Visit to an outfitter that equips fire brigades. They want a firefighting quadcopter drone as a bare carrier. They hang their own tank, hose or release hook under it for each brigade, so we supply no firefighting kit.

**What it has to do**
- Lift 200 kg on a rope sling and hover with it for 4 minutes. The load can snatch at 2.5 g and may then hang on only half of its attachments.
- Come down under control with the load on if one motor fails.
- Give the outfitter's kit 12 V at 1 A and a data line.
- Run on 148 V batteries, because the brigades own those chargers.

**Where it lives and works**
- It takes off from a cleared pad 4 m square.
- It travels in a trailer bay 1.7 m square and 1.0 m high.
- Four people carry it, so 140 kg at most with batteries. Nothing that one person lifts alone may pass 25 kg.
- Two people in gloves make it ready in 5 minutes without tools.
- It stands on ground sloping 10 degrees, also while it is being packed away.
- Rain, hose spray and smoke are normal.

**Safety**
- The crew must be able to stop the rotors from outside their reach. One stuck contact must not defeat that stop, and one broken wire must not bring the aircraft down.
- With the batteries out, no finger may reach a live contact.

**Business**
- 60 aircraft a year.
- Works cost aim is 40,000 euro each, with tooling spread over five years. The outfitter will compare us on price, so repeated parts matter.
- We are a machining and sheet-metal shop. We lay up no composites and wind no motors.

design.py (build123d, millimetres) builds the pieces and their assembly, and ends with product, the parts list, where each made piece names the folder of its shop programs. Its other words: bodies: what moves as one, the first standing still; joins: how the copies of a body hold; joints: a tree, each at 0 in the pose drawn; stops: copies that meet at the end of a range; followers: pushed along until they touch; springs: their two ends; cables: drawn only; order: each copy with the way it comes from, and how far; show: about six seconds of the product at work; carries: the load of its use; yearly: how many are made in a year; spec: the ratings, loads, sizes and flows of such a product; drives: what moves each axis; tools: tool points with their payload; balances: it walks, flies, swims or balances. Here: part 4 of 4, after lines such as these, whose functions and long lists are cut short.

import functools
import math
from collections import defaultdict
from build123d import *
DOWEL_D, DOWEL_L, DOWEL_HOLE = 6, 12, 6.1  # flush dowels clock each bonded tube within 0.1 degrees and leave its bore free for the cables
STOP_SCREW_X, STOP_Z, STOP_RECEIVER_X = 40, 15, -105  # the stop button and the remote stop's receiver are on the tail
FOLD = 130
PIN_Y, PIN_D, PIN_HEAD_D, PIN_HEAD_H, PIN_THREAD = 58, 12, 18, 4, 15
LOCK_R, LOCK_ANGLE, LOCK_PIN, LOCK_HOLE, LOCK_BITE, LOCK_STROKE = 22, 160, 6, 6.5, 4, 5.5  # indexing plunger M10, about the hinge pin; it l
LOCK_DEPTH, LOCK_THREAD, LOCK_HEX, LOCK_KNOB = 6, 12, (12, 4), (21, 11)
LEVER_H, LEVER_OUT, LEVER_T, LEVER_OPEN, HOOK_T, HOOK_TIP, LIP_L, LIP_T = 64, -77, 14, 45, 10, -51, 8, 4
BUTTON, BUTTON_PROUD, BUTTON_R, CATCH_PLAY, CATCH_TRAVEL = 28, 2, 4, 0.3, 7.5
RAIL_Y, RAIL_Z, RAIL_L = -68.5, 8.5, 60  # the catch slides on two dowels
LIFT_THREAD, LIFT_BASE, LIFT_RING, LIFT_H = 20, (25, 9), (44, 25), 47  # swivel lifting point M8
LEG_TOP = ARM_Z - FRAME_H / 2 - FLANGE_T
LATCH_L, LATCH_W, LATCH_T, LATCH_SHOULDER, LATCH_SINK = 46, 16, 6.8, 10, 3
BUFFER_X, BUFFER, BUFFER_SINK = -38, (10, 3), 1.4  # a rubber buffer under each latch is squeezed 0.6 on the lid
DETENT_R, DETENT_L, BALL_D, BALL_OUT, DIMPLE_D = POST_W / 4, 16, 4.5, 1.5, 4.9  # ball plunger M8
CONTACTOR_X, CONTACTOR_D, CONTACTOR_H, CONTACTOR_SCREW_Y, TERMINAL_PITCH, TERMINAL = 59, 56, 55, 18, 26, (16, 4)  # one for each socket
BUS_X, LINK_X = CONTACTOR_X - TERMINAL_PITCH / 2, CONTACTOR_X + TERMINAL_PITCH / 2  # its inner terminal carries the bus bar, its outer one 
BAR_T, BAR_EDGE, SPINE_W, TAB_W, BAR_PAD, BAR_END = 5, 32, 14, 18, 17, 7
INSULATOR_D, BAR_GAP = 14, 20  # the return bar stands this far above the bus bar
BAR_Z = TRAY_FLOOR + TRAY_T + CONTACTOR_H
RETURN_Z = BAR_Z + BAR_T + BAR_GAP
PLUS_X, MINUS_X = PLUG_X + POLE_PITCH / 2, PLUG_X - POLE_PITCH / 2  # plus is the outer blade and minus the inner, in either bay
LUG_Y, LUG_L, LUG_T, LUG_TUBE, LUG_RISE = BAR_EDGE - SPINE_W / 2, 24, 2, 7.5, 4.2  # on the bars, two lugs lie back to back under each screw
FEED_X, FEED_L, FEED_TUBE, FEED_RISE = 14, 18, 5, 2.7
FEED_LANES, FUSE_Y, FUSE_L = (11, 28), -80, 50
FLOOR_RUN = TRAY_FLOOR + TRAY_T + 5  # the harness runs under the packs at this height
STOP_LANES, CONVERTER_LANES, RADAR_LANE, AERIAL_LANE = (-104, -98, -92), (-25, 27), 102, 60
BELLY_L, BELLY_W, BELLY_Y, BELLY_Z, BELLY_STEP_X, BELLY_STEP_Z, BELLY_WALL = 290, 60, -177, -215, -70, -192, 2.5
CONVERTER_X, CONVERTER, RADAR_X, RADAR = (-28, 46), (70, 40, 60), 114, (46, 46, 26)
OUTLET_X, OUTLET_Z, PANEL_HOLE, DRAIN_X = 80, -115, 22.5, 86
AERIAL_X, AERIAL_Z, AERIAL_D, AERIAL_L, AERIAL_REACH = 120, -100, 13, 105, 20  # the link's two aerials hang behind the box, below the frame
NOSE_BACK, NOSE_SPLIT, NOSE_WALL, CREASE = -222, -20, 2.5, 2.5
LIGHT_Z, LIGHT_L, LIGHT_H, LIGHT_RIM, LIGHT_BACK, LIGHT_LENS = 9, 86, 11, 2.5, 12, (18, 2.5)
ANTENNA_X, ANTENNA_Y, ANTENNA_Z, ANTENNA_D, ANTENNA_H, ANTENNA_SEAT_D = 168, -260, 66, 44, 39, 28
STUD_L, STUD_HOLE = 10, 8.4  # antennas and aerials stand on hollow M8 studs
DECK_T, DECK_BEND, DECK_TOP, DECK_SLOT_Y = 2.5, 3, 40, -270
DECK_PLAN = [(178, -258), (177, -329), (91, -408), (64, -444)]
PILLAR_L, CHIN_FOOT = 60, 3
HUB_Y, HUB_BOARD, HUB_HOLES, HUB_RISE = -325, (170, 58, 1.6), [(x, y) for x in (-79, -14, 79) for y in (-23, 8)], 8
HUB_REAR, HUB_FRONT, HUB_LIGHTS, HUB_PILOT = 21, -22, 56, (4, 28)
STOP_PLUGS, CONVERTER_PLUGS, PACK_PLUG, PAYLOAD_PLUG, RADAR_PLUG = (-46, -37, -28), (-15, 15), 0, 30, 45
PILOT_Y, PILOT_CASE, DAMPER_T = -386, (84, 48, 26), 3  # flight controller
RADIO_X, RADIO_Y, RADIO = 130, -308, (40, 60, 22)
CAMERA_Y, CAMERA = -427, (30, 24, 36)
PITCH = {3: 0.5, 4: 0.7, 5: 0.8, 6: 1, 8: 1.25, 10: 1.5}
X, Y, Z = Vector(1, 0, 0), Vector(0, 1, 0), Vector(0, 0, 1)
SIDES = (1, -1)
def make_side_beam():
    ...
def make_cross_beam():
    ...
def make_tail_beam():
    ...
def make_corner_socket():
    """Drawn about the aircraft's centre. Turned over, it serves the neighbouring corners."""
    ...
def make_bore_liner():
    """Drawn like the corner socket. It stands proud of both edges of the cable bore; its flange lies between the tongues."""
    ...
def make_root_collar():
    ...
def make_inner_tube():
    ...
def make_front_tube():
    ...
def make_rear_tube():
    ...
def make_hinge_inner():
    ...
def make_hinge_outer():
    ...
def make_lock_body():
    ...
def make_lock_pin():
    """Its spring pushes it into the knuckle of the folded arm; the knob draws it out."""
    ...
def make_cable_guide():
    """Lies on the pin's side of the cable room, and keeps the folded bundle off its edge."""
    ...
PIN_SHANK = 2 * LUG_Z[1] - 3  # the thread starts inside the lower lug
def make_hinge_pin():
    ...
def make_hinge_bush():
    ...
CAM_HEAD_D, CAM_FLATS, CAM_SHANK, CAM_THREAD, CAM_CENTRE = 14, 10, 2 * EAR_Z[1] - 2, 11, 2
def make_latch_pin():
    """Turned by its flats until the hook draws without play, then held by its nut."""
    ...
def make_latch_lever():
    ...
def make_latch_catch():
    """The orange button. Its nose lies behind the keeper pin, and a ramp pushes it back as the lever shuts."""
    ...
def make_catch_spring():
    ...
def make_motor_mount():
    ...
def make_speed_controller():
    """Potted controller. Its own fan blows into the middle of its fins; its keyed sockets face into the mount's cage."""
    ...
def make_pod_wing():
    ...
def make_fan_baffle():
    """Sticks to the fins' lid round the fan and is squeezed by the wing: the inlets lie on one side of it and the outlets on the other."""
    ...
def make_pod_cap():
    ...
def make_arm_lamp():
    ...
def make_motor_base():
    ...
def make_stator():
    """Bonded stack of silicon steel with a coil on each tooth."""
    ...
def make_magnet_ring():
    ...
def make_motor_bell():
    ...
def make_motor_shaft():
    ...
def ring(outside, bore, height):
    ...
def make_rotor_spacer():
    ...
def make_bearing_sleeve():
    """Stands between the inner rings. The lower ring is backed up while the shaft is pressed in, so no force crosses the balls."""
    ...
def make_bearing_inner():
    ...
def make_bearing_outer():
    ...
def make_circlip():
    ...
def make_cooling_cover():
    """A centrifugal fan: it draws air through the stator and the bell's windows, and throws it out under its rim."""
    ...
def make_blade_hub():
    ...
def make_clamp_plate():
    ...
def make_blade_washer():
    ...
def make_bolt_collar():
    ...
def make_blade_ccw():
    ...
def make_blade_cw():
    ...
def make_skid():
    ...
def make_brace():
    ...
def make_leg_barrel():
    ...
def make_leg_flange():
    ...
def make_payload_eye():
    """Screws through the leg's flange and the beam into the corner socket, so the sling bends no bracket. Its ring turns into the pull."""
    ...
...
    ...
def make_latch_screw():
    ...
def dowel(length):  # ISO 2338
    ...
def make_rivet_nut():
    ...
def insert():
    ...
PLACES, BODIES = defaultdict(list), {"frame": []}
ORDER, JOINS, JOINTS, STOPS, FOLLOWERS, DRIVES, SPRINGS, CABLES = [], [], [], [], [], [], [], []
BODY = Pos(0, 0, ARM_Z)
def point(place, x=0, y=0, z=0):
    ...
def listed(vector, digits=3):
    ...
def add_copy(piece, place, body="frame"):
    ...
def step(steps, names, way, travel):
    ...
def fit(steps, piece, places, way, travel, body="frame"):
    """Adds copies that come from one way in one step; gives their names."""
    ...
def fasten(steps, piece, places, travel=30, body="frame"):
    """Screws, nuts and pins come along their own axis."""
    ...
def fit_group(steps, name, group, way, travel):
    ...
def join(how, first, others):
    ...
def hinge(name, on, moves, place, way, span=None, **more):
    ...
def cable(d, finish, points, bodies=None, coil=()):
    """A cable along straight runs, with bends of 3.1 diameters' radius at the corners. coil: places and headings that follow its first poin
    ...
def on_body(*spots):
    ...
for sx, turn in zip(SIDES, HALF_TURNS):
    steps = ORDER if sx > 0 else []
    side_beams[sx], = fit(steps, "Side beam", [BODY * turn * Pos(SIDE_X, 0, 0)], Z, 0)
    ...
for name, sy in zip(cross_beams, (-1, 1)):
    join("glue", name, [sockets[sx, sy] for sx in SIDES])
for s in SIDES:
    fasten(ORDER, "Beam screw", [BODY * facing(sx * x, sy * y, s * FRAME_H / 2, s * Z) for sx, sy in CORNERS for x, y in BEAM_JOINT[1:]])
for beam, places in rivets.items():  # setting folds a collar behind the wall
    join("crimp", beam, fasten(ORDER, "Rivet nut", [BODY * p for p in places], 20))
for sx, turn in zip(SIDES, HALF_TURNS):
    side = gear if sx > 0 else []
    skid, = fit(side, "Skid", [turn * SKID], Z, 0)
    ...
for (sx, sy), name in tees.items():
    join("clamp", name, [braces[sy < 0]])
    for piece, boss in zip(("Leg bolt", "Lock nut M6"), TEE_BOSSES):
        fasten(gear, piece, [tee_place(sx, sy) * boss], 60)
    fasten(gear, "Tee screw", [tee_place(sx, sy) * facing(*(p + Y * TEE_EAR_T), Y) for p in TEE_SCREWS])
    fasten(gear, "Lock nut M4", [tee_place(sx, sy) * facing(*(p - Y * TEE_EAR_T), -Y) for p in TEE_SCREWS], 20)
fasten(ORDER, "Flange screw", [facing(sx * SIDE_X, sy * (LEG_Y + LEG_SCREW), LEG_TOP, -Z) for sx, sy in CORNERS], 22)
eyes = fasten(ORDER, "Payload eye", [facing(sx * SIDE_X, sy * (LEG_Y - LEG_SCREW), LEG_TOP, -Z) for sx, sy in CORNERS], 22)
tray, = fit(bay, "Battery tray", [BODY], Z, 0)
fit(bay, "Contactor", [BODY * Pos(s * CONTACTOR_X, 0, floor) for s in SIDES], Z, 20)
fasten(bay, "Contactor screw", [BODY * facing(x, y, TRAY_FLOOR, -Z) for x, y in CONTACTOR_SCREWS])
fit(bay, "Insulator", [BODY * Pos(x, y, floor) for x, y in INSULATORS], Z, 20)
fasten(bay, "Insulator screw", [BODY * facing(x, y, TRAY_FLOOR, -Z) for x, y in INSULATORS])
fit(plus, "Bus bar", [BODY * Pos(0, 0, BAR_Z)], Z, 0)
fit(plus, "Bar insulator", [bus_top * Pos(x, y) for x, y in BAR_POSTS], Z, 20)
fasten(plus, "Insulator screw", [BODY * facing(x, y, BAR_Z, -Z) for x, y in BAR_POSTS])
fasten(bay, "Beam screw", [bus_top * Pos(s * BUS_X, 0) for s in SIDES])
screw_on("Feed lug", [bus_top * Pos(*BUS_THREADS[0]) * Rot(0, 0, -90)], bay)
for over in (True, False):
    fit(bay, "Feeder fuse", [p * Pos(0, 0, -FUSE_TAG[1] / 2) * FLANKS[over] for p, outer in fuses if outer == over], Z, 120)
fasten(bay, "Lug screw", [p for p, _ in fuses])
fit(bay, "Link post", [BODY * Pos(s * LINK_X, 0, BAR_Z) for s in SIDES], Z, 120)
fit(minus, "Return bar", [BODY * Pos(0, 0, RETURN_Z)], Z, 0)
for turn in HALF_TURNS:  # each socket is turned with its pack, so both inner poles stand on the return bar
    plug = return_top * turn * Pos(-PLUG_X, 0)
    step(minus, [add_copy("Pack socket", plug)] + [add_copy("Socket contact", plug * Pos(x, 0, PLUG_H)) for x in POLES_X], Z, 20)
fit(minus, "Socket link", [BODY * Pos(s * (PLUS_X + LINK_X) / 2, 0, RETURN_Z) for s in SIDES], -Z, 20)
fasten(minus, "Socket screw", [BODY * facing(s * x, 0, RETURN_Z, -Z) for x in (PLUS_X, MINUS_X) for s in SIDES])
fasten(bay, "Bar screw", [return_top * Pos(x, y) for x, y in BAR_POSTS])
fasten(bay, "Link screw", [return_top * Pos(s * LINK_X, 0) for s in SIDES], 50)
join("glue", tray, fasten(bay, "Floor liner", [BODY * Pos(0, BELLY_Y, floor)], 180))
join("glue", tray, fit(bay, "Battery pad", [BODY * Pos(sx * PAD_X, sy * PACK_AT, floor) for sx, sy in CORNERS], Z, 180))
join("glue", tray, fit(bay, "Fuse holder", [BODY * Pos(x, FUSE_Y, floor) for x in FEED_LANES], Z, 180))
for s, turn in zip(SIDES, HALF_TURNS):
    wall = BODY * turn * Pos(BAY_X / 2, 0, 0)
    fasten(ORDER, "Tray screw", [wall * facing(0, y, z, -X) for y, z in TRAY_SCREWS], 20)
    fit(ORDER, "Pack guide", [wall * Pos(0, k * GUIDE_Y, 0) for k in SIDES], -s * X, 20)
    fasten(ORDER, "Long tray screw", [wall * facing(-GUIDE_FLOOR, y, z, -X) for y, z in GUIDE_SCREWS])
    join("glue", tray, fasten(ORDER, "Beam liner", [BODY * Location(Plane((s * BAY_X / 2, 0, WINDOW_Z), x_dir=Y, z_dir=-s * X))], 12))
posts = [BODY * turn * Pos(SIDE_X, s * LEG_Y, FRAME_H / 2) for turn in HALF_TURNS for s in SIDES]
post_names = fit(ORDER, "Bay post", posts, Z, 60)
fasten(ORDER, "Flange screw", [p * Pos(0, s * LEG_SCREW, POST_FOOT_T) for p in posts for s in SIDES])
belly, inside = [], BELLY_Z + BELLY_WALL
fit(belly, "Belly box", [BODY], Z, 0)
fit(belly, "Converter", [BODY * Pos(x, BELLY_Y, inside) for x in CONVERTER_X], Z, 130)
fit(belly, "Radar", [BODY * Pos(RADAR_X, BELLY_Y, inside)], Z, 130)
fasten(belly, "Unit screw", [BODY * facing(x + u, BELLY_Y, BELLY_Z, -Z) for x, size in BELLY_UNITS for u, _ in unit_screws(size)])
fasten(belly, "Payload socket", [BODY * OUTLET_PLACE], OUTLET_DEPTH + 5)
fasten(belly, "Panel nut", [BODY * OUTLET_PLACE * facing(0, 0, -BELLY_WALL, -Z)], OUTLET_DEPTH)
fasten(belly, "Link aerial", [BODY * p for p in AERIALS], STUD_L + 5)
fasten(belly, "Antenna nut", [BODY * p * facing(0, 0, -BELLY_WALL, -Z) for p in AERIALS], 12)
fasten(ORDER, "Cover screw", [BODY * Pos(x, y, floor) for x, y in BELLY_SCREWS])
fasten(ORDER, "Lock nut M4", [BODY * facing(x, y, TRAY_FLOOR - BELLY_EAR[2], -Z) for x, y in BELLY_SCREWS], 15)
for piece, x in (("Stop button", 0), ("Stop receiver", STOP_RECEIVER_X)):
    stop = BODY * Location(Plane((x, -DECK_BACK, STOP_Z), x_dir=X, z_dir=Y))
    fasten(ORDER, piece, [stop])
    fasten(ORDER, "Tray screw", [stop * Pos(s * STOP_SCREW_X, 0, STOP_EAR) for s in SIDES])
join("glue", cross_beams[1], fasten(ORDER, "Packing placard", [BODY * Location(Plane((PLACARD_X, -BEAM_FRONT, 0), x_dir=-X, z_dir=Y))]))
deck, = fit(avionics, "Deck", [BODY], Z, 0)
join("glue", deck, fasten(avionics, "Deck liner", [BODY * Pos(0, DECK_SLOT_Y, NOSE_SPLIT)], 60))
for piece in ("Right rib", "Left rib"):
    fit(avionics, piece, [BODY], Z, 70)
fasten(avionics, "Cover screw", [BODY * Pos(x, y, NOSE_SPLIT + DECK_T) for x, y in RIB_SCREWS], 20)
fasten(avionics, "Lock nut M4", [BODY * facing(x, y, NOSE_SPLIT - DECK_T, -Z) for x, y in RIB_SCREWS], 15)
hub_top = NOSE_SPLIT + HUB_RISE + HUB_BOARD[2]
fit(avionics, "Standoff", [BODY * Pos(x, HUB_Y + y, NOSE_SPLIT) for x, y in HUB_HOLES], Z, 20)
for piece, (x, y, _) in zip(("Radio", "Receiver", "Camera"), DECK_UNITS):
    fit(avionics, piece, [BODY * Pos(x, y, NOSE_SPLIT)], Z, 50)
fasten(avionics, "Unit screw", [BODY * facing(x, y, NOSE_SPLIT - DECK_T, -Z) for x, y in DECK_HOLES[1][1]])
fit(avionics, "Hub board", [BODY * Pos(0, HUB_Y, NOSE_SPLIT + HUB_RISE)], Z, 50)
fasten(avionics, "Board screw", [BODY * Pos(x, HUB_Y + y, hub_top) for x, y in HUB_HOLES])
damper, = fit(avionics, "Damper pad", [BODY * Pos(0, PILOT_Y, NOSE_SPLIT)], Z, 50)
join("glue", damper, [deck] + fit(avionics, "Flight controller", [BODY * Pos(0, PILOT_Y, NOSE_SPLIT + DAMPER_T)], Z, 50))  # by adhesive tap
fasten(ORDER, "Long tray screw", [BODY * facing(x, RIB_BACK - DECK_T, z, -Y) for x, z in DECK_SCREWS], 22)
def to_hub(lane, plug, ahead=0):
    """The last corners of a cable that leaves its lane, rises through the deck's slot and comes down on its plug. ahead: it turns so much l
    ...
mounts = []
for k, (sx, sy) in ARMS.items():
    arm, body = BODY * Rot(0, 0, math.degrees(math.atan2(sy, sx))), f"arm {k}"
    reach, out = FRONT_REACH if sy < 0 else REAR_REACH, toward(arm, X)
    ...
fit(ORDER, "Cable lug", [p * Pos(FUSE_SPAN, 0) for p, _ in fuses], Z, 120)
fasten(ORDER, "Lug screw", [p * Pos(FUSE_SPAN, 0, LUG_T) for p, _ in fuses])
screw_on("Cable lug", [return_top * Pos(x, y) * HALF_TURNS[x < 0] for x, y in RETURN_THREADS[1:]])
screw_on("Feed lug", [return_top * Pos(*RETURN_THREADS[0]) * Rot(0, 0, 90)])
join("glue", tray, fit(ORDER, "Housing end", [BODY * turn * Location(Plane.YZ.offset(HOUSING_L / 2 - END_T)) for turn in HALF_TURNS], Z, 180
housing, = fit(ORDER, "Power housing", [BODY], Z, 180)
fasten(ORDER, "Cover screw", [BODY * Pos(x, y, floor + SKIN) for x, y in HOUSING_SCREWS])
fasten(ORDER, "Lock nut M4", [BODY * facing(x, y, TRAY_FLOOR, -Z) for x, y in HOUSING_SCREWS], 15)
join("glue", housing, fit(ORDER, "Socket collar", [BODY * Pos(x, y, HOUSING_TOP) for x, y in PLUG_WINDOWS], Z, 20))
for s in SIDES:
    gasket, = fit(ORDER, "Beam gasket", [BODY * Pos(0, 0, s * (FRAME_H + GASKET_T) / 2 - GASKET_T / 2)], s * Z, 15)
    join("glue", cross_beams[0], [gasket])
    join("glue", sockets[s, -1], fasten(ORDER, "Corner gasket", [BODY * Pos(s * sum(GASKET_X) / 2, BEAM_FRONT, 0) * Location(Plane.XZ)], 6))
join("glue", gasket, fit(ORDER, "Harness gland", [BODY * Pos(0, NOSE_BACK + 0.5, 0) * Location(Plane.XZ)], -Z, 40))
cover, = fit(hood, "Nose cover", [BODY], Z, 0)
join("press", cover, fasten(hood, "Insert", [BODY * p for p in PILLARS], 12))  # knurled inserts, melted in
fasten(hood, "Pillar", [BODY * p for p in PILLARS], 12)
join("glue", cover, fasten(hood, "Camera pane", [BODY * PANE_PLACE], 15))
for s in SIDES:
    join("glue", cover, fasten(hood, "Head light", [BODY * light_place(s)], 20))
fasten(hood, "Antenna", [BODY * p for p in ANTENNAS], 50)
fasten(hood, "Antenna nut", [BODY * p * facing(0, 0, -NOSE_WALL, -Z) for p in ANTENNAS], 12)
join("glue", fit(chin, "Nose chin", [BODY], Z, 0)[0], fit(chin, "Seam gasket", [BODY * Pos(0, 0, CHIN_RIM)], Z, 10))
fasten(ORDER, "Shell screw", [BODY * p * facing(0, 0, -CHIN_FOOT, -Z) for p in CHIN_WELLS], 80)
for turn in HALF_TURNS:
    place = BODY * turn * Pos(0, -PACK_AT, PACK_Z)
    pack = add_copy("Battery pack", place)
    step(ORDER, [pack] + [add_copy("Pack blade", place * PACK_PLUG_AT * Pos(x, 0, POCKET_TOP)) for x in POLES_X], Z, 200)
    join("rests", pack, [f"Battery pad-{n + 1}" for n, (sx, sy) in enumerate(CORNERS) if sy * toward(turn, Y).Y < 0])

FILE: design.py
for n, (place, post) in enumerate(zip(posts, post_names), 1):
    top, name, detent, group = place * Pos(POST_X, 0, POST_H), f"pack latch {n}", f"detent {n}", []
    plunger = top * Pos(0, DETENT_R, 0)
    ball = add_copy("Detent ball", plunger, detent)
    step(ORDER, [add_copy("Detent body", plunger), ball], Z, 25)
    latch, = fit(group, "Pack latch", [top], Z, 0, name)
    join("glue", latch, fit(group, "Latch buffer", [top * Pos(BUFFER_X, 0, BUFFER_SINK)], -Z, 10, name))
    fit_group(ORDER, name, group, Z, 20)
    fasten(ORDER, "Latch screw", [top * Pos(0, 0, -LATCH_SINK)])
    hinge(name, "frame", name, top, -Z, [0, 90], holds_by=[ball, latch])
    JOINTS.append({"name": detent, "type": "slide", "on": "frame", "moves": detent, "at": listed(point(plunger)), "axis": [0, 0, -1], "range": [0, BALL_OUT]})
    FOLLOWERS.append({"joint": detent, "between": [ball, latch], "toward": -1})
    STOPS.extend({"joint": name, "at": at, "between": [latch, post]} for at in (0, 90))

# ---- Body harness
converter_top, radar_top = inside + CONVERTER[2], inside + RADAR[2]
# each converter has its own plus, through its own fuse, and its own minus
for s, x, bar_top, ends in ((1, FEED_X, BAR_Z + BAR_T, (-4, 34)), (-1, 0, RETURN_Z + BAR_T, (20, -34))):
    for n, (lane, end, k) in enumerate(zip(FEED_LANES, ends, SIDES)):
        z, y, drop = bar_top + LUG_T - k * FEED_RISE, s * (LUG_Y - FEED_L - 14 - 5 * n), BELLY_Y + 3.5 + 2.5 * s
        feed = [(x, s * (LUG_Y - FEED_L), z), (x, y, z), (s * lane, y, FLOOR_RUN)]
        down = [(s * lane, drop, FLOOR_RUN), (end, drop, converter_top)]
        for run in [feed + [(lane, FUSE_Y + FUSE_L / 2, FLOOR_RUN)], [(lane, FUSE_Y - FUSE_L / 2, FLOOR_RUN)] + down] if s > 0 else [feed + down]:
            cable(4, "red rubber" if s > 0 else "black rubber", on_body(*run))
x, under, between = (MINUS_X + BUS_X) / 2, RETURN_Z + BAR_T, RETURN_Z - BAR_GAP / 2  # the pilot plugs' leads leave under the sockets
for s in SIDES:
    cable(3, "grey rubber", on_body((s * x, 8, under), (s * x, 8, BAR_Z - TERMINAL[1])))  # to its contactor's coil
cable(4, "grey rubber", on_body((x, -14, under), (x, -14, between), (-x, -14, between), (-x, -14, under)))
cable(4, "grey rubber", on_body((-x, -8, under), (-x, -8, between), (0, -8, between), (0, -8, FLOOR_RUN), *to_hub(0, PACK_PLUG)))
for n, (x, plug) in enumerate(zip(STOP_LANES, STOP_PLUGS)):  # each stop channel has its own cable to the receiver, and its own link on to the button
    y = STOP_BOX[2] / 2 - DECK_BACK
    cable(4, "grey rubber", on_body((x, y, STOP_Z - STOP_BOX[1] / 2), (x, y, FLOOR_RUN), *to_hub(x, plug, 16 - 8 * n)))
    cable(4, "grey rubber", on_body(*[(u, y, STOP_Z + 12 * (n - 1)) for u in (STOP_RECEIVER_X + STOP_BOX[0] / 2, -STOP_BOX[0] / 2)]))
cable(4, "grey rubber", on_body(point(OUTLET_PLACE, z=-OUTLET_DEPTH), (OUTLET_X, BELLY_Y - 5, OUTLET_Z), (OUTLET_X, BELLY_Y - 5, FLOOR_RUN), *to_hub(OUTLET_X, PAYLOAD_PLUG)))
for x, z, plug in zip((*CONVERTER_LANES, RADAR_LANE), (converter_top, converter_top, radar_top), (*CONVERTER_PLUGS, RADAR_PLUG)):
    cable(4, "grey rubber", on_body((x, BELLY_Y - 5, z), (x, BELLY_Y - 5, FLOOR_RUN), *to_hub(x, plug)))
for s, aerial in zip(SIDES, AERIALS):  # the radio's two coaxial leads drop behind the deck and run to the underside box
    x, y, z, level = RADIO_X + 11 + 4 * s, (DECK_PLAN[0][1] + BEAM_FRONT) / 2, NOSE_SPLIT + RADIO[2] / 2, -55 - 3 * s
    nose = [(x, RADIO_Y + RADIO[1] / 2, z), (x, y, z), (x, y, level), (s * AERIAL_LANE, y, level), (s * AERIAL_LANE, y + 12, FLOOR_RUN)]
    box = [(s * AERIAL_LANE, BELLY_Y - 13, FLOOR_RUN), (s * AERIAL_LANE, BELLY_Y - 13, AERIAL_Z), (s * AERIAL_X, BELLY_Y - 13, AERIAL_Z), point(aerial, z=-STUD_L)]
    cable(3, "black rubber", on_body(*nose, *box))
pilot_top, radio_top, front = NOSE_SPLIT + DAMPER_T + PILOT_CASE[2], NOSE_SPLIT + RADIO[2], HUB_Y + HUB_FRONT


def jumper(d, a, b, z):
    cable(d, "grey rubber", on_body(a, (*a[:2], z), (*b[:2], z), b))


for x in HUB_PILOT:
    jumper(4, (x, front, hub_top), (x - 1.5, PILOT_Y, pilot_top), 28)
for s in SIDES:
    jumper(3, (s * 36, PILOT_Y + 14, pilot_top), (s * (RADIO_X - 14), RADIO_Y - 16, radio_top), 26)
    lead, over = (10 * s - RADIO_X, RADIO_Y + 16), DECK_TOP + 5
    cable(3, "black rubber", on_body((*lead, radio_top), (*lead, over), (s * ANTENNA_X, ANTENNA_Y, over), (s * ANTENNA_X, ANTENNA_Y, ANTENNA_Z - STUD_L)))
    lamp = BODY * light_place(s) * Pos(-30, 0, -LIGHT_BACK)
    cable(3, "grey rubber", on_body((s * HUB_LIGHTS, front, hub_top), (s * HUB_LIGHTS, front, LIGHT_Z)) + [point(lamp, 0, 0, -16), point(lamp)])
jumper(3, (0, CAMERA_Y, NOSE_SPLIT + CAMERA[2]), (30, PILOT_Y - 12, pilot_top), 30)


def copies(piece, shape):
    return [place * shape for place in PLACES[piece]]


if __name__ == "__main__":
    assembly = Compound(children=[
        *copies("Side beam", make_side_beam()),  # Side beam
        *copies("Cross beam", make_cross_beam()),  # Cross beam
        *copies("Tail beam", make_tail_beam()),  # Tail beam
        *copies("Corner socket", make_corner_socket()),  # Corner socket
        *copies("Bore liner", make_bore_liner()),  # Bore liner
        *copies("Root collar", make_root_collar()),  # Root collar
        *copies("Inner tube", make_inner_tube()),  # Inner tube
        *copies("Front tube", make_front_tube()),  # Front tube
        *copies("Rear tube", make_rear_tube()),  # Rear tube
        *copies("Hinge inner", make_hinge_inner()),  # Hinge inner
        *copies("Hinge outer", make_hinge_outer()),  # Hinge outer
        *copies("Cable guide", make_cable_guide()),  # Cable guide
        *copies("Hinge pin", make_hinge_pin()),  # Hinge pin
        *copies("Hinge bush", make_hinge_bush()),  # Hinge bush
        *copies("Lock body", make_lock_body()),  # Lock body
        *copies("Lock pin", make_lock_pin()),  # Lock pin
        *copies("Latch lever", make_latch_lever()),  # Latch lever
        *copies("Latch catch", make_latch_catch()),  # Latch catch
        *copies("Catch spring", make_catch_spring()),  # Catch spring
        *copies("Motor mount", make_motor_mount()),  # Motor mount
        *copies("Speed controller", make_speed_controller()),  # Speed controller
        *copies("Pod wing", make_pod_wing()),  # Pod wing
        *copies("Fan baffle", make_fan_baffle()),  # Fan baffle
        *copies("Pod cap", make_pod_cap()),  # Pod cap
        *copies("Arm lamp", make_arm_lamp()),  # Arm lamp
        *copies("Motor base", make_motor_base()),  # Motor base
        *copies("Stator", make_stator()),  # Stator
        *copies("Magnet ring", make_magnet_ring()),  # Magnet ring
        *copies("Motor bell", make_motor_bell()),  # Motor bell
        *copies("Motor shaft", make_motor_shaft()),  # Motor shaft
        *copies("Rotor spacer", make_rotor_spacer()),  # Rotor spacer
        *copies("Bearing sleeve", make_bearing_sleeve()),  # Bearing sleeve
        *copies("Bearing inner", make_bearing_inner()),  # Bearing inner
        *copies("Bearing outer", make_bearing_outer()),  # Bearing outer
        *copies("Circlip", make_circlip()),  # Circlip
        *copies("Cooling cover", make_cooling_cover()),  # Cooling cover
        *copies("Blade hub", make_blade_hub()),  # Blade hub
        *copies("Clamp plate", make_clamp_plate()),  # Clamp plate
        *copies("Blade washer", make_blade_washer()),  # Blade washer
        *copies("Bolt collar", make_bolt_collar()),  # Bolt collar
        *copies("Blade ccw", make_blade_ccw()),  # Blade ccw
        *copies("Blade cw", make_blade_cw()),  # Blade cw
        *copies("Skid", make_skid()),  # Skid
        *copies("Brace", make_brace()),  # Brace
        *copies("Leg barrel", make_leg_barrel()),  # Leg barrel
        *copies("Leg flange", make_leg_flange()),  # Leg flange
        *copies("Payload eye", make_payload_eye()),  # Payload eye
        *copies("Brace tee", make_brace_tee()),  # Brace tee
        *copies("Battery tray", make_battery_tray()),  # Battery tray
        *copies("Battery pad", make_battery_pad()),  # Battery pad
        *copies("Pack guide", make_pack_guide()),  # Pack guide
        *copies("Bay post", make_bay_post()),  # Bay post
        *copies("Pack latch", make_pack_latch()),  # Pack latch
        *copies("Latch buffer", make_latch_buffer()),  # Latch buffer
        *copies("Detent body", make_detent_body()),  # Detent body
        *copies("Detent ball", make_detent_ball()),  # Detent ball
        *copies("Battery pack", make_battery_pack()),  # Battery pack
        *copies("Pack blade", make_pack_blade()),  # Pack blade
        *copies("Pack socket", make_pack_socket()),  # Pack socket
        *copies("Socket contact", make_socket_contact()),  # Socket contact
        *copies("Socket link", make_socket_link()),  # Socket link
        *copies("Link post", make_link_post()),  # Link post
        *copies("Contactor", make_contactor()),  # Contactor
        *copies("Bus bar", make_bus_bar()),  # Bus bar
        *copies("Return bar", make_return_bar()),  # Return bar
        *copies("Insulator", make_insulator()),  # Insulator
        *copies("Bar insulator", make_bar_insulator()),  # Bar insulator
        *copies("Feeder fuse", make_feeder_fuse()),  # Feeder fuse
        *copies("Cable lug", make_cable_lug()),  # Cable lug
        *copies("Feed lug", make_feed_lug()),  # Feed lug
        *copies("Fuse holder", make_fuse_holder()),  # Fuse holder
        *copies("Power housing", make_power_housing()),  # Power housing
        *copies("Housing end", make_housing_end()),  # Housing end
        *copies("Socket collar", make_socket_collar()),  # Socket collar
        *copies("Beam liner", make_beam_liner()),  # Beam liner
        *copies("Floor liner", make_floor_liner()),  # Floor liner
        *copies("Deck liner", make_deck_liner()),  # Deck liner
        *copies("Camera pane", make_camera_pane()),  # Camera pane
        *copies("Belly box", make_belly_box()),  # Belly box
        *copies("Converter", make_converter()),  # Converter
        *copies("Radar", make_radar()),  # Radar
        *copies("Stop button", make_stop_button()),  # Stop button
        *copies("Stop receiver", make_stop_receiver()),  # Stop receiver
        *copies("Packing placard", make_packing_placard()),  # Packing placard
        *copies("Link aerial", make_link_aerial()),  # Link aerial
        *copies("Payload socket", make_payload_socket()),  # Payload socket
        *copies("Nose cover", make_nose_cover()),  # Nose cover
        *copies("Nose chin", make_nose_chin()),  # Nose chin
        *copies("Seam gasket", make_seam_gasket()),  # Seam gasket
        *copies("Beam gasket", make_beam_gasket()),  # Beam gasket
        *copies("Corner gasket", make_corner_gasket()),  # Corner gasket
        *copies("Harness gland", make_harness_gland()),  # Harness gland
        *copies("Head light", make_head_light()),  # Head light
        *copies("Antenna", make_antenna()),  # Antenna
        *copies("Pillar", make_pillar()),  # Pillar
        *copies("Deck", make_deck()),  # Deck
        *copies("Right rib", make_right_rib()),  # Right rib
        *copies("Left rib", make_left_rib()),  # Left rib
        *copies("Hub board", make_hub_board()),  # Hub board
        *copies("Damper pad", make_damper_pad()),  # Damper pad
        *copies("Flight controller", make_flight_controller()),  # Flight controller
        *copies("Radio", make_radio()),  # Radio
        *copies("Receiver", make_receiver()),  # Receiver
        *copies("Camera", make_camera()),  # Camera
        *copies("Beam screw", button_screw(8, 16)),  # Beam screw
        *copies("Flange screw", button_screw(8, 20)),  # Flange screw
        *copies("Tube dowel", dowel(DOWEL_L)),  # Tube dowel
        *copies("Band bolt", button_screw(6, 16)),  # Band bolt
        *copies("Leg bolt", cap_screw(6, 50)),  # Leg bolt
        *copies("Tee screw", cap_screw(4, 20)),  # Tee screw
        *copies("Socket screw", cap_screw(8, 16)),  # Socket screw
        *copies("Link screw", cap_screw(8, 40)),  # Link screw
        *copies("Contactor screw", button_screw(5, 10)),  # Contactor screw
        *copies("Lug screw", cap_screw(6, 10)),  # Lug screw
        *copies("Bar screw", cap_screw(6, 12)),  # Bar screw
        *copies("Insulator screw", button_screw(6, 12)),  # Insulator screw
        *copies("Cover screw", button_screw(4, 12)),  # Cover screw
        *copies("Tray screw", button_screw(5, 16)),  # Tray screw
        *copies("Long tray screw", button_screw(5, 20)),  # Long tray screw
        *copies("Unit screw", button_screw(3, 6)),  # Unit screw
        *copies("Board screw", button_screw(3, 5)),  # Board screw
        *copies("Shell screw", cap_screw(4, 12)),  # Shell screw
        *copies("Motor screw", cap_screw(6, 25)),  # Motor screw
        *copies("Fan screw", button_screw(4, 20)),  # Fan screw
        *copies("Blade bolt", make_blade_bolt()),  # Blade bolt
        *copies("Washer M8", ring(16, 8.4, 1.6)),  # Washer M8
        *copies("Rivet nut", make_rivet_nut()),  # Rivet nut
        *copies("Hub screw", cap_screw(6, 40)),  # Hub screw
        *copies("Latch screw", make_latch_screw()),  # Latch screw
        *copies("Lock nut M4", lock_nut(4)),  # Lock nut M4
        *copies("Lock nut M6", lock_nut(6)),  # Lock nut M6
        *copies("Lock nut M8", lock_nut(8)),  # Lock nut M8
        *copies("Lock nut M10", lock_nut(10)),  # Lock nut M10
        *copies("Antenna nut", nut(8, 13, 4)),  # Antenna nut
        *copies("Latch pin", make_latch_pin()),  # Latch pin
        *copies("Catch pin", dowel(RAIL_L)),  # Catch pin
        *copies("Insert", insert()),  # Insert
        *copies("Wave washer", ring(16, 8.4, 0.5)),  # Wave washer
        *copies("Panel nut", nut(22, 25, 3)),  # Panel nut
        *copies("Standoff", nut(3, 5.5, HUB_RISE)),  # Standoff
    ])


def made(piece, material, finish, **more):
    return {piece: {"folder": piece.lower().replace(" ", "_"), "material": material, "finish": finish, **more}}


def bought(piece, name, material, finish, grams, **more):
    return {piece: {"bought": name, "material": material, "finish": finish, "grams": grams, **more}}


def thread(d, start, end, male=False, pitch=None):
    return {"male": male, "d": d, "pitch": pitch or PITCH[d], "from": list(start), "to": list(end)}


def insulator_threads(high, deep):
    return [thread(6, (0, 0, 0), (0, 0, deep)), thread(6, (0, 0, high), (0, 0, high - deep))]


def unit_threads(size):
    return [thread(3, (x, y, 0), (x, y, 7)) for x, y in unit_screws(size)]


STEEL, BLACKENED = "stainless steel", "blackened steel"
STANDARD = {
    "Bearing inner": ("BEARING 6005", "steel"), "Bearing outer": ("BEARING 6005", "steel"), "Beam screw": ("ISO7380 M8x16", STEEL),
    "Flange screw": ("ISO7380 M8x20", BLACKENED), "Tube dowel": ("ISO2338 6x12", STEEL), "Catch pin": ("ISO2338 6x60", BLACKENED),
    "Band bolt": ("ISO7380 M6x16", STEEL), "Leg bolt": ("ISO4762 M6x50", BLACKENED), "Tee screw": ("ISO4762 M4x20", BLACKENED),
    "Socket screw": ("ISO4762 M8x16", STEEL), "Lug screw": ("ISO4762 M6x10", STEEL), "Bar screw": ("ISO4762 M6x12", STEEL),
    "Link screw": ("ISO4762 M8x40", STEEL), "Contactor screw": ("ISO7380 M5x10", STEEL),
    "Insulator screw": ("ISO7380 M6x12", STEEL), "Cover screw": ("ISO7380 M4x12", STEEL), "Tray screw": ("ISO7380 M5x16", STEEL),
    "Long tray screw": ("ISO7380 M5x20", STEEL), "Unit screw": ("ISO7380 M3x6", STEEL), "Board screw": ("ISO7380 M3x5", STEEL),
    "Shell screw": ("ISO4762 M4x12", BLACKENED), "Motor screw": ("ISO4762 M6x25", STEEL), "Fan screw": ("ISO7380 M4x20", BLACKENED),
    "Washer M8": ("ISO7089 M8", BLACKENED), "Hub screw": ("ISO4762 M6x40", BLACKENED),
    "Lock nut M4": ("ISO10511 M4", BLACKENED), "Lock nut M6": ("ISO7040 M6", BLACKENED), "Lock nut M8": ("ISO7040 M8", STEEL),
    "Lock nut M10": ("ISO7040 M10", STEEL), "Antenna nut": ("ISO4035 M8", STEEL),
    "Insert": ("INSERT M4x8", "brass"), "Wave washer": ("DIN137 M8", BLACKENED),
}
MOTOR = "frameless brushless outrunner motor 138 x 32, 148 V, 30 N m and 9 kW continuous, 13 kW peak"
PACK = "sealed lithium smart battery 40S 148 V 22 Ah, 350 A and 500 A for 60 s, IP65, finger-proof plug, with fuse, protection, thermistors, precharge, switch and 12 V pilot output"
SOCKET = "finger-proof blind-mate battery socket 200 V 500 A with sprung contacts and pilot pins"
PLUNGER, LOCK = "ball plunger M8 x 16, slot, steel, 15 to 30 N", "indexing plunger M10 x 12 with knob, pin 6, stroke 5.5, stainless, 8 to 18 N"
AL, AL7, SHEET = "aluminium 6061-T6", "aluminium 7075-T6", "aluminium 5052-H32"
BLACK, PALE, COATED = "#1c1c1e anodised", "#c4c2c0 anodised", "#1c1c1e paint"
DARK, GREY, CARBON = "#242426 plastic", "#b4b8c6 plastic", "#161618 plastic"
every = lambda joint, value: {j["name"]: value for j in JOINTS if j["name"].startswith(joint)}

# Lift. With 200 kg slung the aircraft weighs 327 kg; each rotor turns at 2360 rpm and takes 27 N m. That is 60 kW: 410 A at 148 V, or 445 A at 136 V under load.
#   The two packs (3.3 kWh each, 155 Wh/kg, 300 Wh/L) share it for about 5 minutes. One alone gives it for 60 s, which is for landing at once.
#   The 700 A peak gives 2800 rpm at 38.5 N m, and lifts 1.4 times the weight. In hover a controller loses 115 W, and its fan takes away 2.3 W/K with outside air.
# Rails. 148 V, 700 A peak: two packs, each with its own fuse, precharge and solid-state switch, > its socket > its contactor (500 A) > bus bar > a 125 A fuse for
#   each of the eight controllers (87.5 A peak) > its two 16 mm2 cables (150 A), the second to the return bar > three 8 mm2 phase leads to its stator.
#   The motors have no brake and no encoder.
# 12 V, 2 W, twice: a pack > its socket's pilot pins > that socket's contactor. The pins meet only in the last 5 mm of the pack's way; the contactor closes, and only
#   then does the pack precharge and switch its blades on. So an empty socket is cut off from the other pack, and a lifted pack is dead.
# 148 V, 2 A, twice: the bars > a fuse and a pair of wires for each converter. Each controller makes the supply of its own logic and fan.
# 12 V, 1.3 A: either converter > its diode on the hub board > flight controller > radio, receiver and camera. Two coaxial leads join the radio to its aerials.
#   The same rail feeds a driver for each throttle line, which gives the controller's 1 kOhm input 5.8 V and 5.8 mA; each enable line gives it about 5 V and 5 mA.
# 12 V, 3 A: converter 2 > a fuse for each branch > four arm lamps, two head lights, radar and payload socket.
# Each controller has a throttle line and an enable line of its own in its arm's signal cable: arm k has outputs 2k - 1 (upper) and 2k (lower). Links lead on to
#   the second controller and the lamp. Packs and radar report on one terminated CAN bus, and the payload has another. No motor depends on either.
# Stop. Three channels, each with its own fuse, plug and cable, run through a contact of the stop receiver, which they also feed, and a contact of the stop button.
#   The hub board enables the gate drives only while two of the three are closed: one stuck contact or shorted cable doesn't defeat the stop, and one broken wire
#   or dead converter stops no motor. The flight controller arms only if it reads all three. With the rotors turning, the stop is worked from the receiver's own
#   hand transmitter, which like the pilot's is ground equipment; no software of the aircraft lies in that path.
# A pack is latched on and off by its own button. Lifting the packs out isolates the aircraft; the frame is joined to neither pole.
# The cables' plugs, their ties and the braided sleeve round each arm's bundle are not drawn
# Screws in tapped metal take medium threadlocker. The arms are folded before the packs come out, and in diagonal pairs, which keeps the weight well inside the skids.
product = {
    "name": "Coaxial firefighting drone, 200 kg payload",
    "yearly": 60,
    "pieces": {
        **made("Side beam", AL, PALE), **made("Cross beam", AL, PALE), **made("Tail beam", AL, PALE), **made("Corner socket", AL, PALE), **made("Root collar", AL, BLACK),
        **made("Bore liner", "PA12", DARK), **made("Fan baffle", "foam", "black foam"), **made("Socket link", "copper", "tin"), **made("Link post", "copper", "tin"),
        **made("Hinge inner", AL7, BLACK), **made("Hinge outer", AL7, BLACK), **made("Hinge bush", "phosphor bronze", "bronze"), **made("Cable guide", "PA12", DARK),
        **made("Hinge pin", "stainless steel 420", "stainless steel", threads=[thread(10, (0, 0, -PIN_SHANK - 2), (0, 0, -PIN_SHANK - PIN_THREAD), male=True)]),
        **made("Latch pin", "stainless steel 420", "stainless steel", threads=[thread(6, (0, 0, -CAM_SHANK - 1.5), (0, 0, -CAM_SHANK - CAM_THREAD), male=True)]),
        **made("Latch lever", AL7, BLACK), **made("Latch catch", AL7, "#f07a20 anodised"), **made("Catch spring", "stainless steel 304", "stainless steel"),
        **made("Motor mount", AL, BLACK), **made("Pod wing", "ASA", DARK), **made("Pod cap", "ASA", DARK),
        **made("Motor base", AL, BLACK), **made("Motor bell", AL, BLACK), **made("Motor shaft", "stainless steel 420", "stainless steel"),
        **made("Rotor spacer", AL, "aluminium"), **made("Bearing sleeve", AL, "aluminium"),

        **made("Cooling cover", "PA6-GF30", DARK), **made("Blade hub", AL7, BLACK), **made("Clamp plate", AL7, BLACK),
        **made("Blade washer", "acetal (POM)", "black plastic"), **made("Bolt collar", AL7, BLACK),
        **made("Camera pane", "acrylic", "clear"),
        **made("Skid", AL, COATED), **made("Brace", AL, COATED), **made("Leg barrel", AL, COATED), **made("Leg flange", SHEET, COATED),
        **made("Brace tee", "PA12", DARK),
        **made("Battery tray", SHEET, BLACK), **made("Battery pad", "rubber EPDM", "black rubber"), **made("Bay post", AL, BLACK), **made("Pack latch", AL, BLACK),
        **made("Pack guide", "PA12", DARK), **made("Housing end", "foam", "black foam"), **made("Socket collar", "foam", "black foam"),
        **made("Bus bar", "copper", "tin"), **made("Return bar", "copper", "tin"), **made("Power housing", "PC V0", DARK), **made("Belly box", "ASA", "#303032 plastic"),
        **made("Nose cover", "ASA", GREY), **made("Nose chin", "ASA", GREY), **made("Deck", SHEET, BLACK), **made("Damper pad", "foam", "black foam"),
        **made("Right rib", SHEET, BLACK), **made("Left rib", SHEET, BLACK), **made("Hub board", "FR4", "green"),
        **made("Seam gasket", "foam", "black foam"), **made("Beam gasket", "foam", "black foam"), **made("Corner gasket", "foam", "black foam"), **made("Harness gland", "foam", "black foam"),
        **bought("Inner tube", "carbon fibre tube 80 x 75 x 312, drilled", "carbon fibre epoxy", CARBON, 290),
        **bought("Front tube", "carbon fibre tube 80 x 75 x 715, drilled", "carbon fibre epoxy", CARBON, 670),
        **bought("Rear tube", "carbon fibre tube 80 x 75 x 635, drilled", "carbon fibre epoxy", CARBON, 595),
        **bought("Blade ccw", "folding propeller blade 57 x 20 CCW, steel bush", "carbon fibre epoxy", "#222224 plastic", 270),
        **bought("Blade cw", "folding propeller blade 57 x 20 CW, steel bush", "carbon fibre epoxy", "#222224 plastic", 270),
        **bought("Stator", MOTOR, "silicon steel and copper", "copper", 1300),
        **bought("Magnet ring", MOTOR, "steel ring with neodymium magnets", "nickel", 560),
        **bought("Speed controller", "sensorless speed controller 200 V 150 A, isolated PWM and enable inputs of 1 kOhm for 3 to 12 V, potted, with sealed fan", "aluminium", "black paint", 480),
        **bought("Arm lamp", "LED navigation lamp 12 V 3 W, sealed", "PC", "#d8dce0 plastic", 25),
        **bought("Battery pack", PACK, "lithium cells in a plastic case", "#2a2a2c plastic", 21000), **bought("Pack blade", PACK, "copper, silver plated", "silver", 29),
        **bought("Contactor", "sealed DC contactor 900 V 500 A, normally open, coil 12 V 2 W with economiser and suppressor, M8 terminals", "PBT-GF30 V0, ceramic and copper", "black plastic", 430,
                 threads=[thread(8, (s * TERMINAL_PITCH / 2, 0, CONTACTOR_H), (s * TERMINAL_PITCH / 2, 0, CONTACTOR_H - 13)) for s in SIDES]
                 + [thread(5, (0, s * CONTACTOR_SCREW_Y, 0), (0, s * CONTACTOR_SCREW_Y, 9)) for s in SIDES]),
        **bought("Feeder fuse", "fast bolt-in fuse 125 A 200 V DC, breaks 20 kA, 18 x 26, tags on 42 centres", "ceramic and copper", "#e6e2d8 plastic", 25),
        **bought("Lock body", LOCK, "stainless steel", STEEL, 7, threads=[thread(10, (0, 0, 0), (0, 0, -LOCK_THREAD), male=True)]), **bought("Lock pin", LOCK, "hardened stainless steel", "black plastic", 9),
        **bought("Pack socket", SOCKET, "PBT-GF30 V0 and copper", "black plastic", 190, threads=[thread(8, (x, 0, 0), (x, 0, 14)) for x in POLES_X]),
        **bought("Socket contact", SOCKET, "beryllium copper, silver plated", "silver", 10, flexible=True),
        **bought("Payload eye", "swivel lifting point M8 x 20, 300 kg in any direction", "alloy steel", BLACKENED, 95, threads=[thread(8, (0, 0, 0), (0, 0, -LIFT_THREAD), male=True)]),
        **bought("Detent body", PLUNGER, "steel", BLACKENED, 4.79, threads=[thread(8, (0, 0, 0), (0, 0, -DETENT_L), male=True)]), **bought("Detent ball", PLUNGER, "hardened steel", "steel", 0.37),
        **bought("Latch buffer", "self-adhesive rubber bumper 10 x 3", "rubber", "black rubber", 0.25),
        **bought("Insulator", "bus bar standoff insulator 14 x 60, M6", "polyester and glass", "#a02018 plastic", 20, threads=insulator_threads(*FUSE_POST)),
        **bought("Bar insulator", "bus bar standoff insulator 14 x 20, M6", "polyester and glass", "#a02018 plastic", 8, threads=insulator_threads(*BAR_POST)),
        **bought("Cable lug", "short crimp lug for 16 mm2 cable, 6.4 hole", "copper, tinned", "tin", 4.9), **bought("Feed lug", "short crimp lug for 4 mm2 cable, 6.4 hole", "copper, tinned", "tin", 2.5),
        **bought("Beam liner", "nylon grommet strip for a 6.5 mm edge, 290 long", "PA6", DARK, 5, flexible=True),
        **bought("Floor liner", "nylon grommet strip for a 2.5 mm edge, 555 long", "PA6", DARK, 8, flexible=True),
        **bought("Deck liner", "nylon grommet strip for a 2.5 mm edge, 340 long", "PA6", DARK, 5, flexible=True),
        **bought("Fuse holder", "in-line fuse holder with fuse 2 A 250 V DC", "PBT", "black plastic", 12),
        **bought("Converter", "isolated DC converter 100-200 V to 12 V 5 A, potted, IP67", "aluminium", "aluminium", 190, threads=unit_threads(CONVERTER)),
        **bought("Radar", "24 GHz terrain radar 12 V 2 W, CAN, IP67", "PC", "black plastic", 60, threads=unit_threads(RADAR)),
        **bought("Radio", "radio and video link 12 V 6 W, two aerial sockets", "aluminium", "black paint", 75, threads=unit_threads(RADIO)),
        **bought("Link aerial", "dipole aerial 2.4 and 5.8 GHz, right-angle, sealed, M8 stud with coaxial lead", "ASA", "black plastic", 22, threads=[thread(8, (0, 0, 0), (0, 0, -STUD_L), male=True)]),
        **bought("Receiver", "RTK satellite receiver for two antennas 12 V 2 W", "aluminium", "black paint", 60, threads=unit_threads(RADIO)),
        **bought("Flight controller", "flight controller with three inertial units and barometer 12 V 5 W", "aluminium", "aluminium", 130),
        **bought("Camera", "forward camera 12 V 2 W", "aluminium", "black paint", 35, threads=unit_threads(CAMERA)),
        **bought("Head light", "LED light bar 12 V 5 W, sealed", "PC", "#3a3e4a plastic", 20),
        **bought("Antenna", "helical GNSS antenna, M8 stud", "ASA", "#c8ccd6 plastic", 35, threads=[thread(8, (0, 0, 0), (0, 0, -STUD_L), male=True)]),
        **bought("Stop button", "latching emergency stop button in a box, 40 mm mushroom head, 3 NC, 5 A, IP65", "PC", "red plastic", 110),
        **bought("Stop receiver", "radio emergency stop receiver 868 MHz 12 V 1 W with aerial, 3 NC relay contacts, IP65, paired with its hand transmitter", "PC", "black plastic", 95),
        **bought("Packing placard", "printed self-adhesive placard 100 x 70 x 0.5: FOLD OPPOSITE ARMS IN TURN, LIFT PACKS OUT LAST", "PC", "#e8c020 plastic", 4),
        **bought("Payload socket", "keyed circular panel socket 22 mm, 4 poles, 5 A, sealed", "PA6", "black plastic", 15, threads=[thread(22, (0, 0, 0), (0, 0, -OUTLET_DEPTH), True, 1)]),
        **bought("Panel nut", "panel nut M22 x 1", "nickel brass", "nickel", 5, threads=[thread(22, (0, 0, 0), (0, 0, 3), pitch=1)]),
        **bought("Standoff", "brass board pillar M3 x 8, tapped through", "brass", "brass", 1.4, threads=[thread(3, (0, 0, 0), (0, 0, 4)), thread(3, (0, 0, 8), (0, 0, 4))]),
        **bought("Pillar", "aluminium hexagon pillar M4 x 60, male and female", "aluminium", "aluminium", 6.5,
                 threads=[thread(4, (0, 0, 0), (0, 0, -6), male=True), thread(4, (0, 0, PILLAR_L), (0, 0, PILLAR_L - 10))]),
        **bought("Blade bolt", "shoulder screw 10 x 30, M8, ISO 7379, 12.9", "alloy steel 12.9", BLACKENED, 32.7, threads=[thread(8, (0, 0, -2.8), (0, 0, -13), male=True)]),
        **bought("Latch screw", "shoulder screw 8 x 10, M6, ISO 7379, 12.9", "alloy steel 12.9", BLACKENED, 11.1, threads=[thread(6, (0, 0, -2.6), (0, 0, -11), male=True)]),
        **bought("Rivet nut", "blind rivet nut M5, flat head, sheet 0.5-3, steel", "zinc steel", "zinc steel", 1.96, threads=[thread(5, (0, 0, -6.5), (0, 0, -12))]),
        **bought("Circlip", "shaft circlip DIN 471 25 x 1.2, groove 23.9 x 1.3", "spring steel", "blackened spring steel", 1.8, flexible=True),
        **{piece: {"bought": name, "finish": finish} for piece, (name, finish) in STANDARD.items()},
    },
    "bodies": BODIES, "joins": JOINS, "joints": JOINTS, "stops": STOPS, "followers": FOLLOWERS, "springs": SPRINGS, "drives": DRIVES, "order": ORDER, "cables": CABLES,
    "tools": [{"on": eyes[0], "at": [0, 0, LEG_TOP - LIFT_H], "payload_kg": 200}],  # the sling hangs on all four eyes
    "carries": [{"on": eyes, "newtons": 1962}],
    "balances": True,
    "show": [
        {"move": every("rotor", 1440), "seconds": 2.2, "steady": True},
        {"move": {**every("blade", 90), **every("catch", CATCH_TRAVEL)}, "seconds": 0.7},
        {"move": {**every("lever", LEVER_OPEN), **every("lock", LOCK_STROKE)}, "seconds": 0.3},
        {"move": every("fold", 60), "seconds": 0.5},
        {"move": {**every("fold", FOLD), **every("lever", 0)}, "seconds": 0.7},
        {"move": every("lock", 0), "seconds": 0.3},
        {"move": every("lock", LOCK_STROKE), "seconds": 0.3},
        {"move": {**every("fold", 60), **every("lever", LEVER_OPEN)}, "seconds": 0.6},
        {"move": every("fold", 0), "seconds": 0.5},
        {"move": {**every("lever", 0), **every("lock", 0)}, "seconds": 0.3},
        {"move": {**every("blade", 0), **every("catch", 0)}, "seconds": 0.6},
    ],
    "spec": {
        "grams": 69000 + 2 * 21000,
        "volts": 148,
        "loads": [{"on": mounts[0], "newtons": 1200, "way": [0, 0, 1]},
                  {"on": eyes[0], "newtons": 2450, "way": [0, 0, -1]}],  # a snatch of 2.5 g on two of the eyes
    },
}
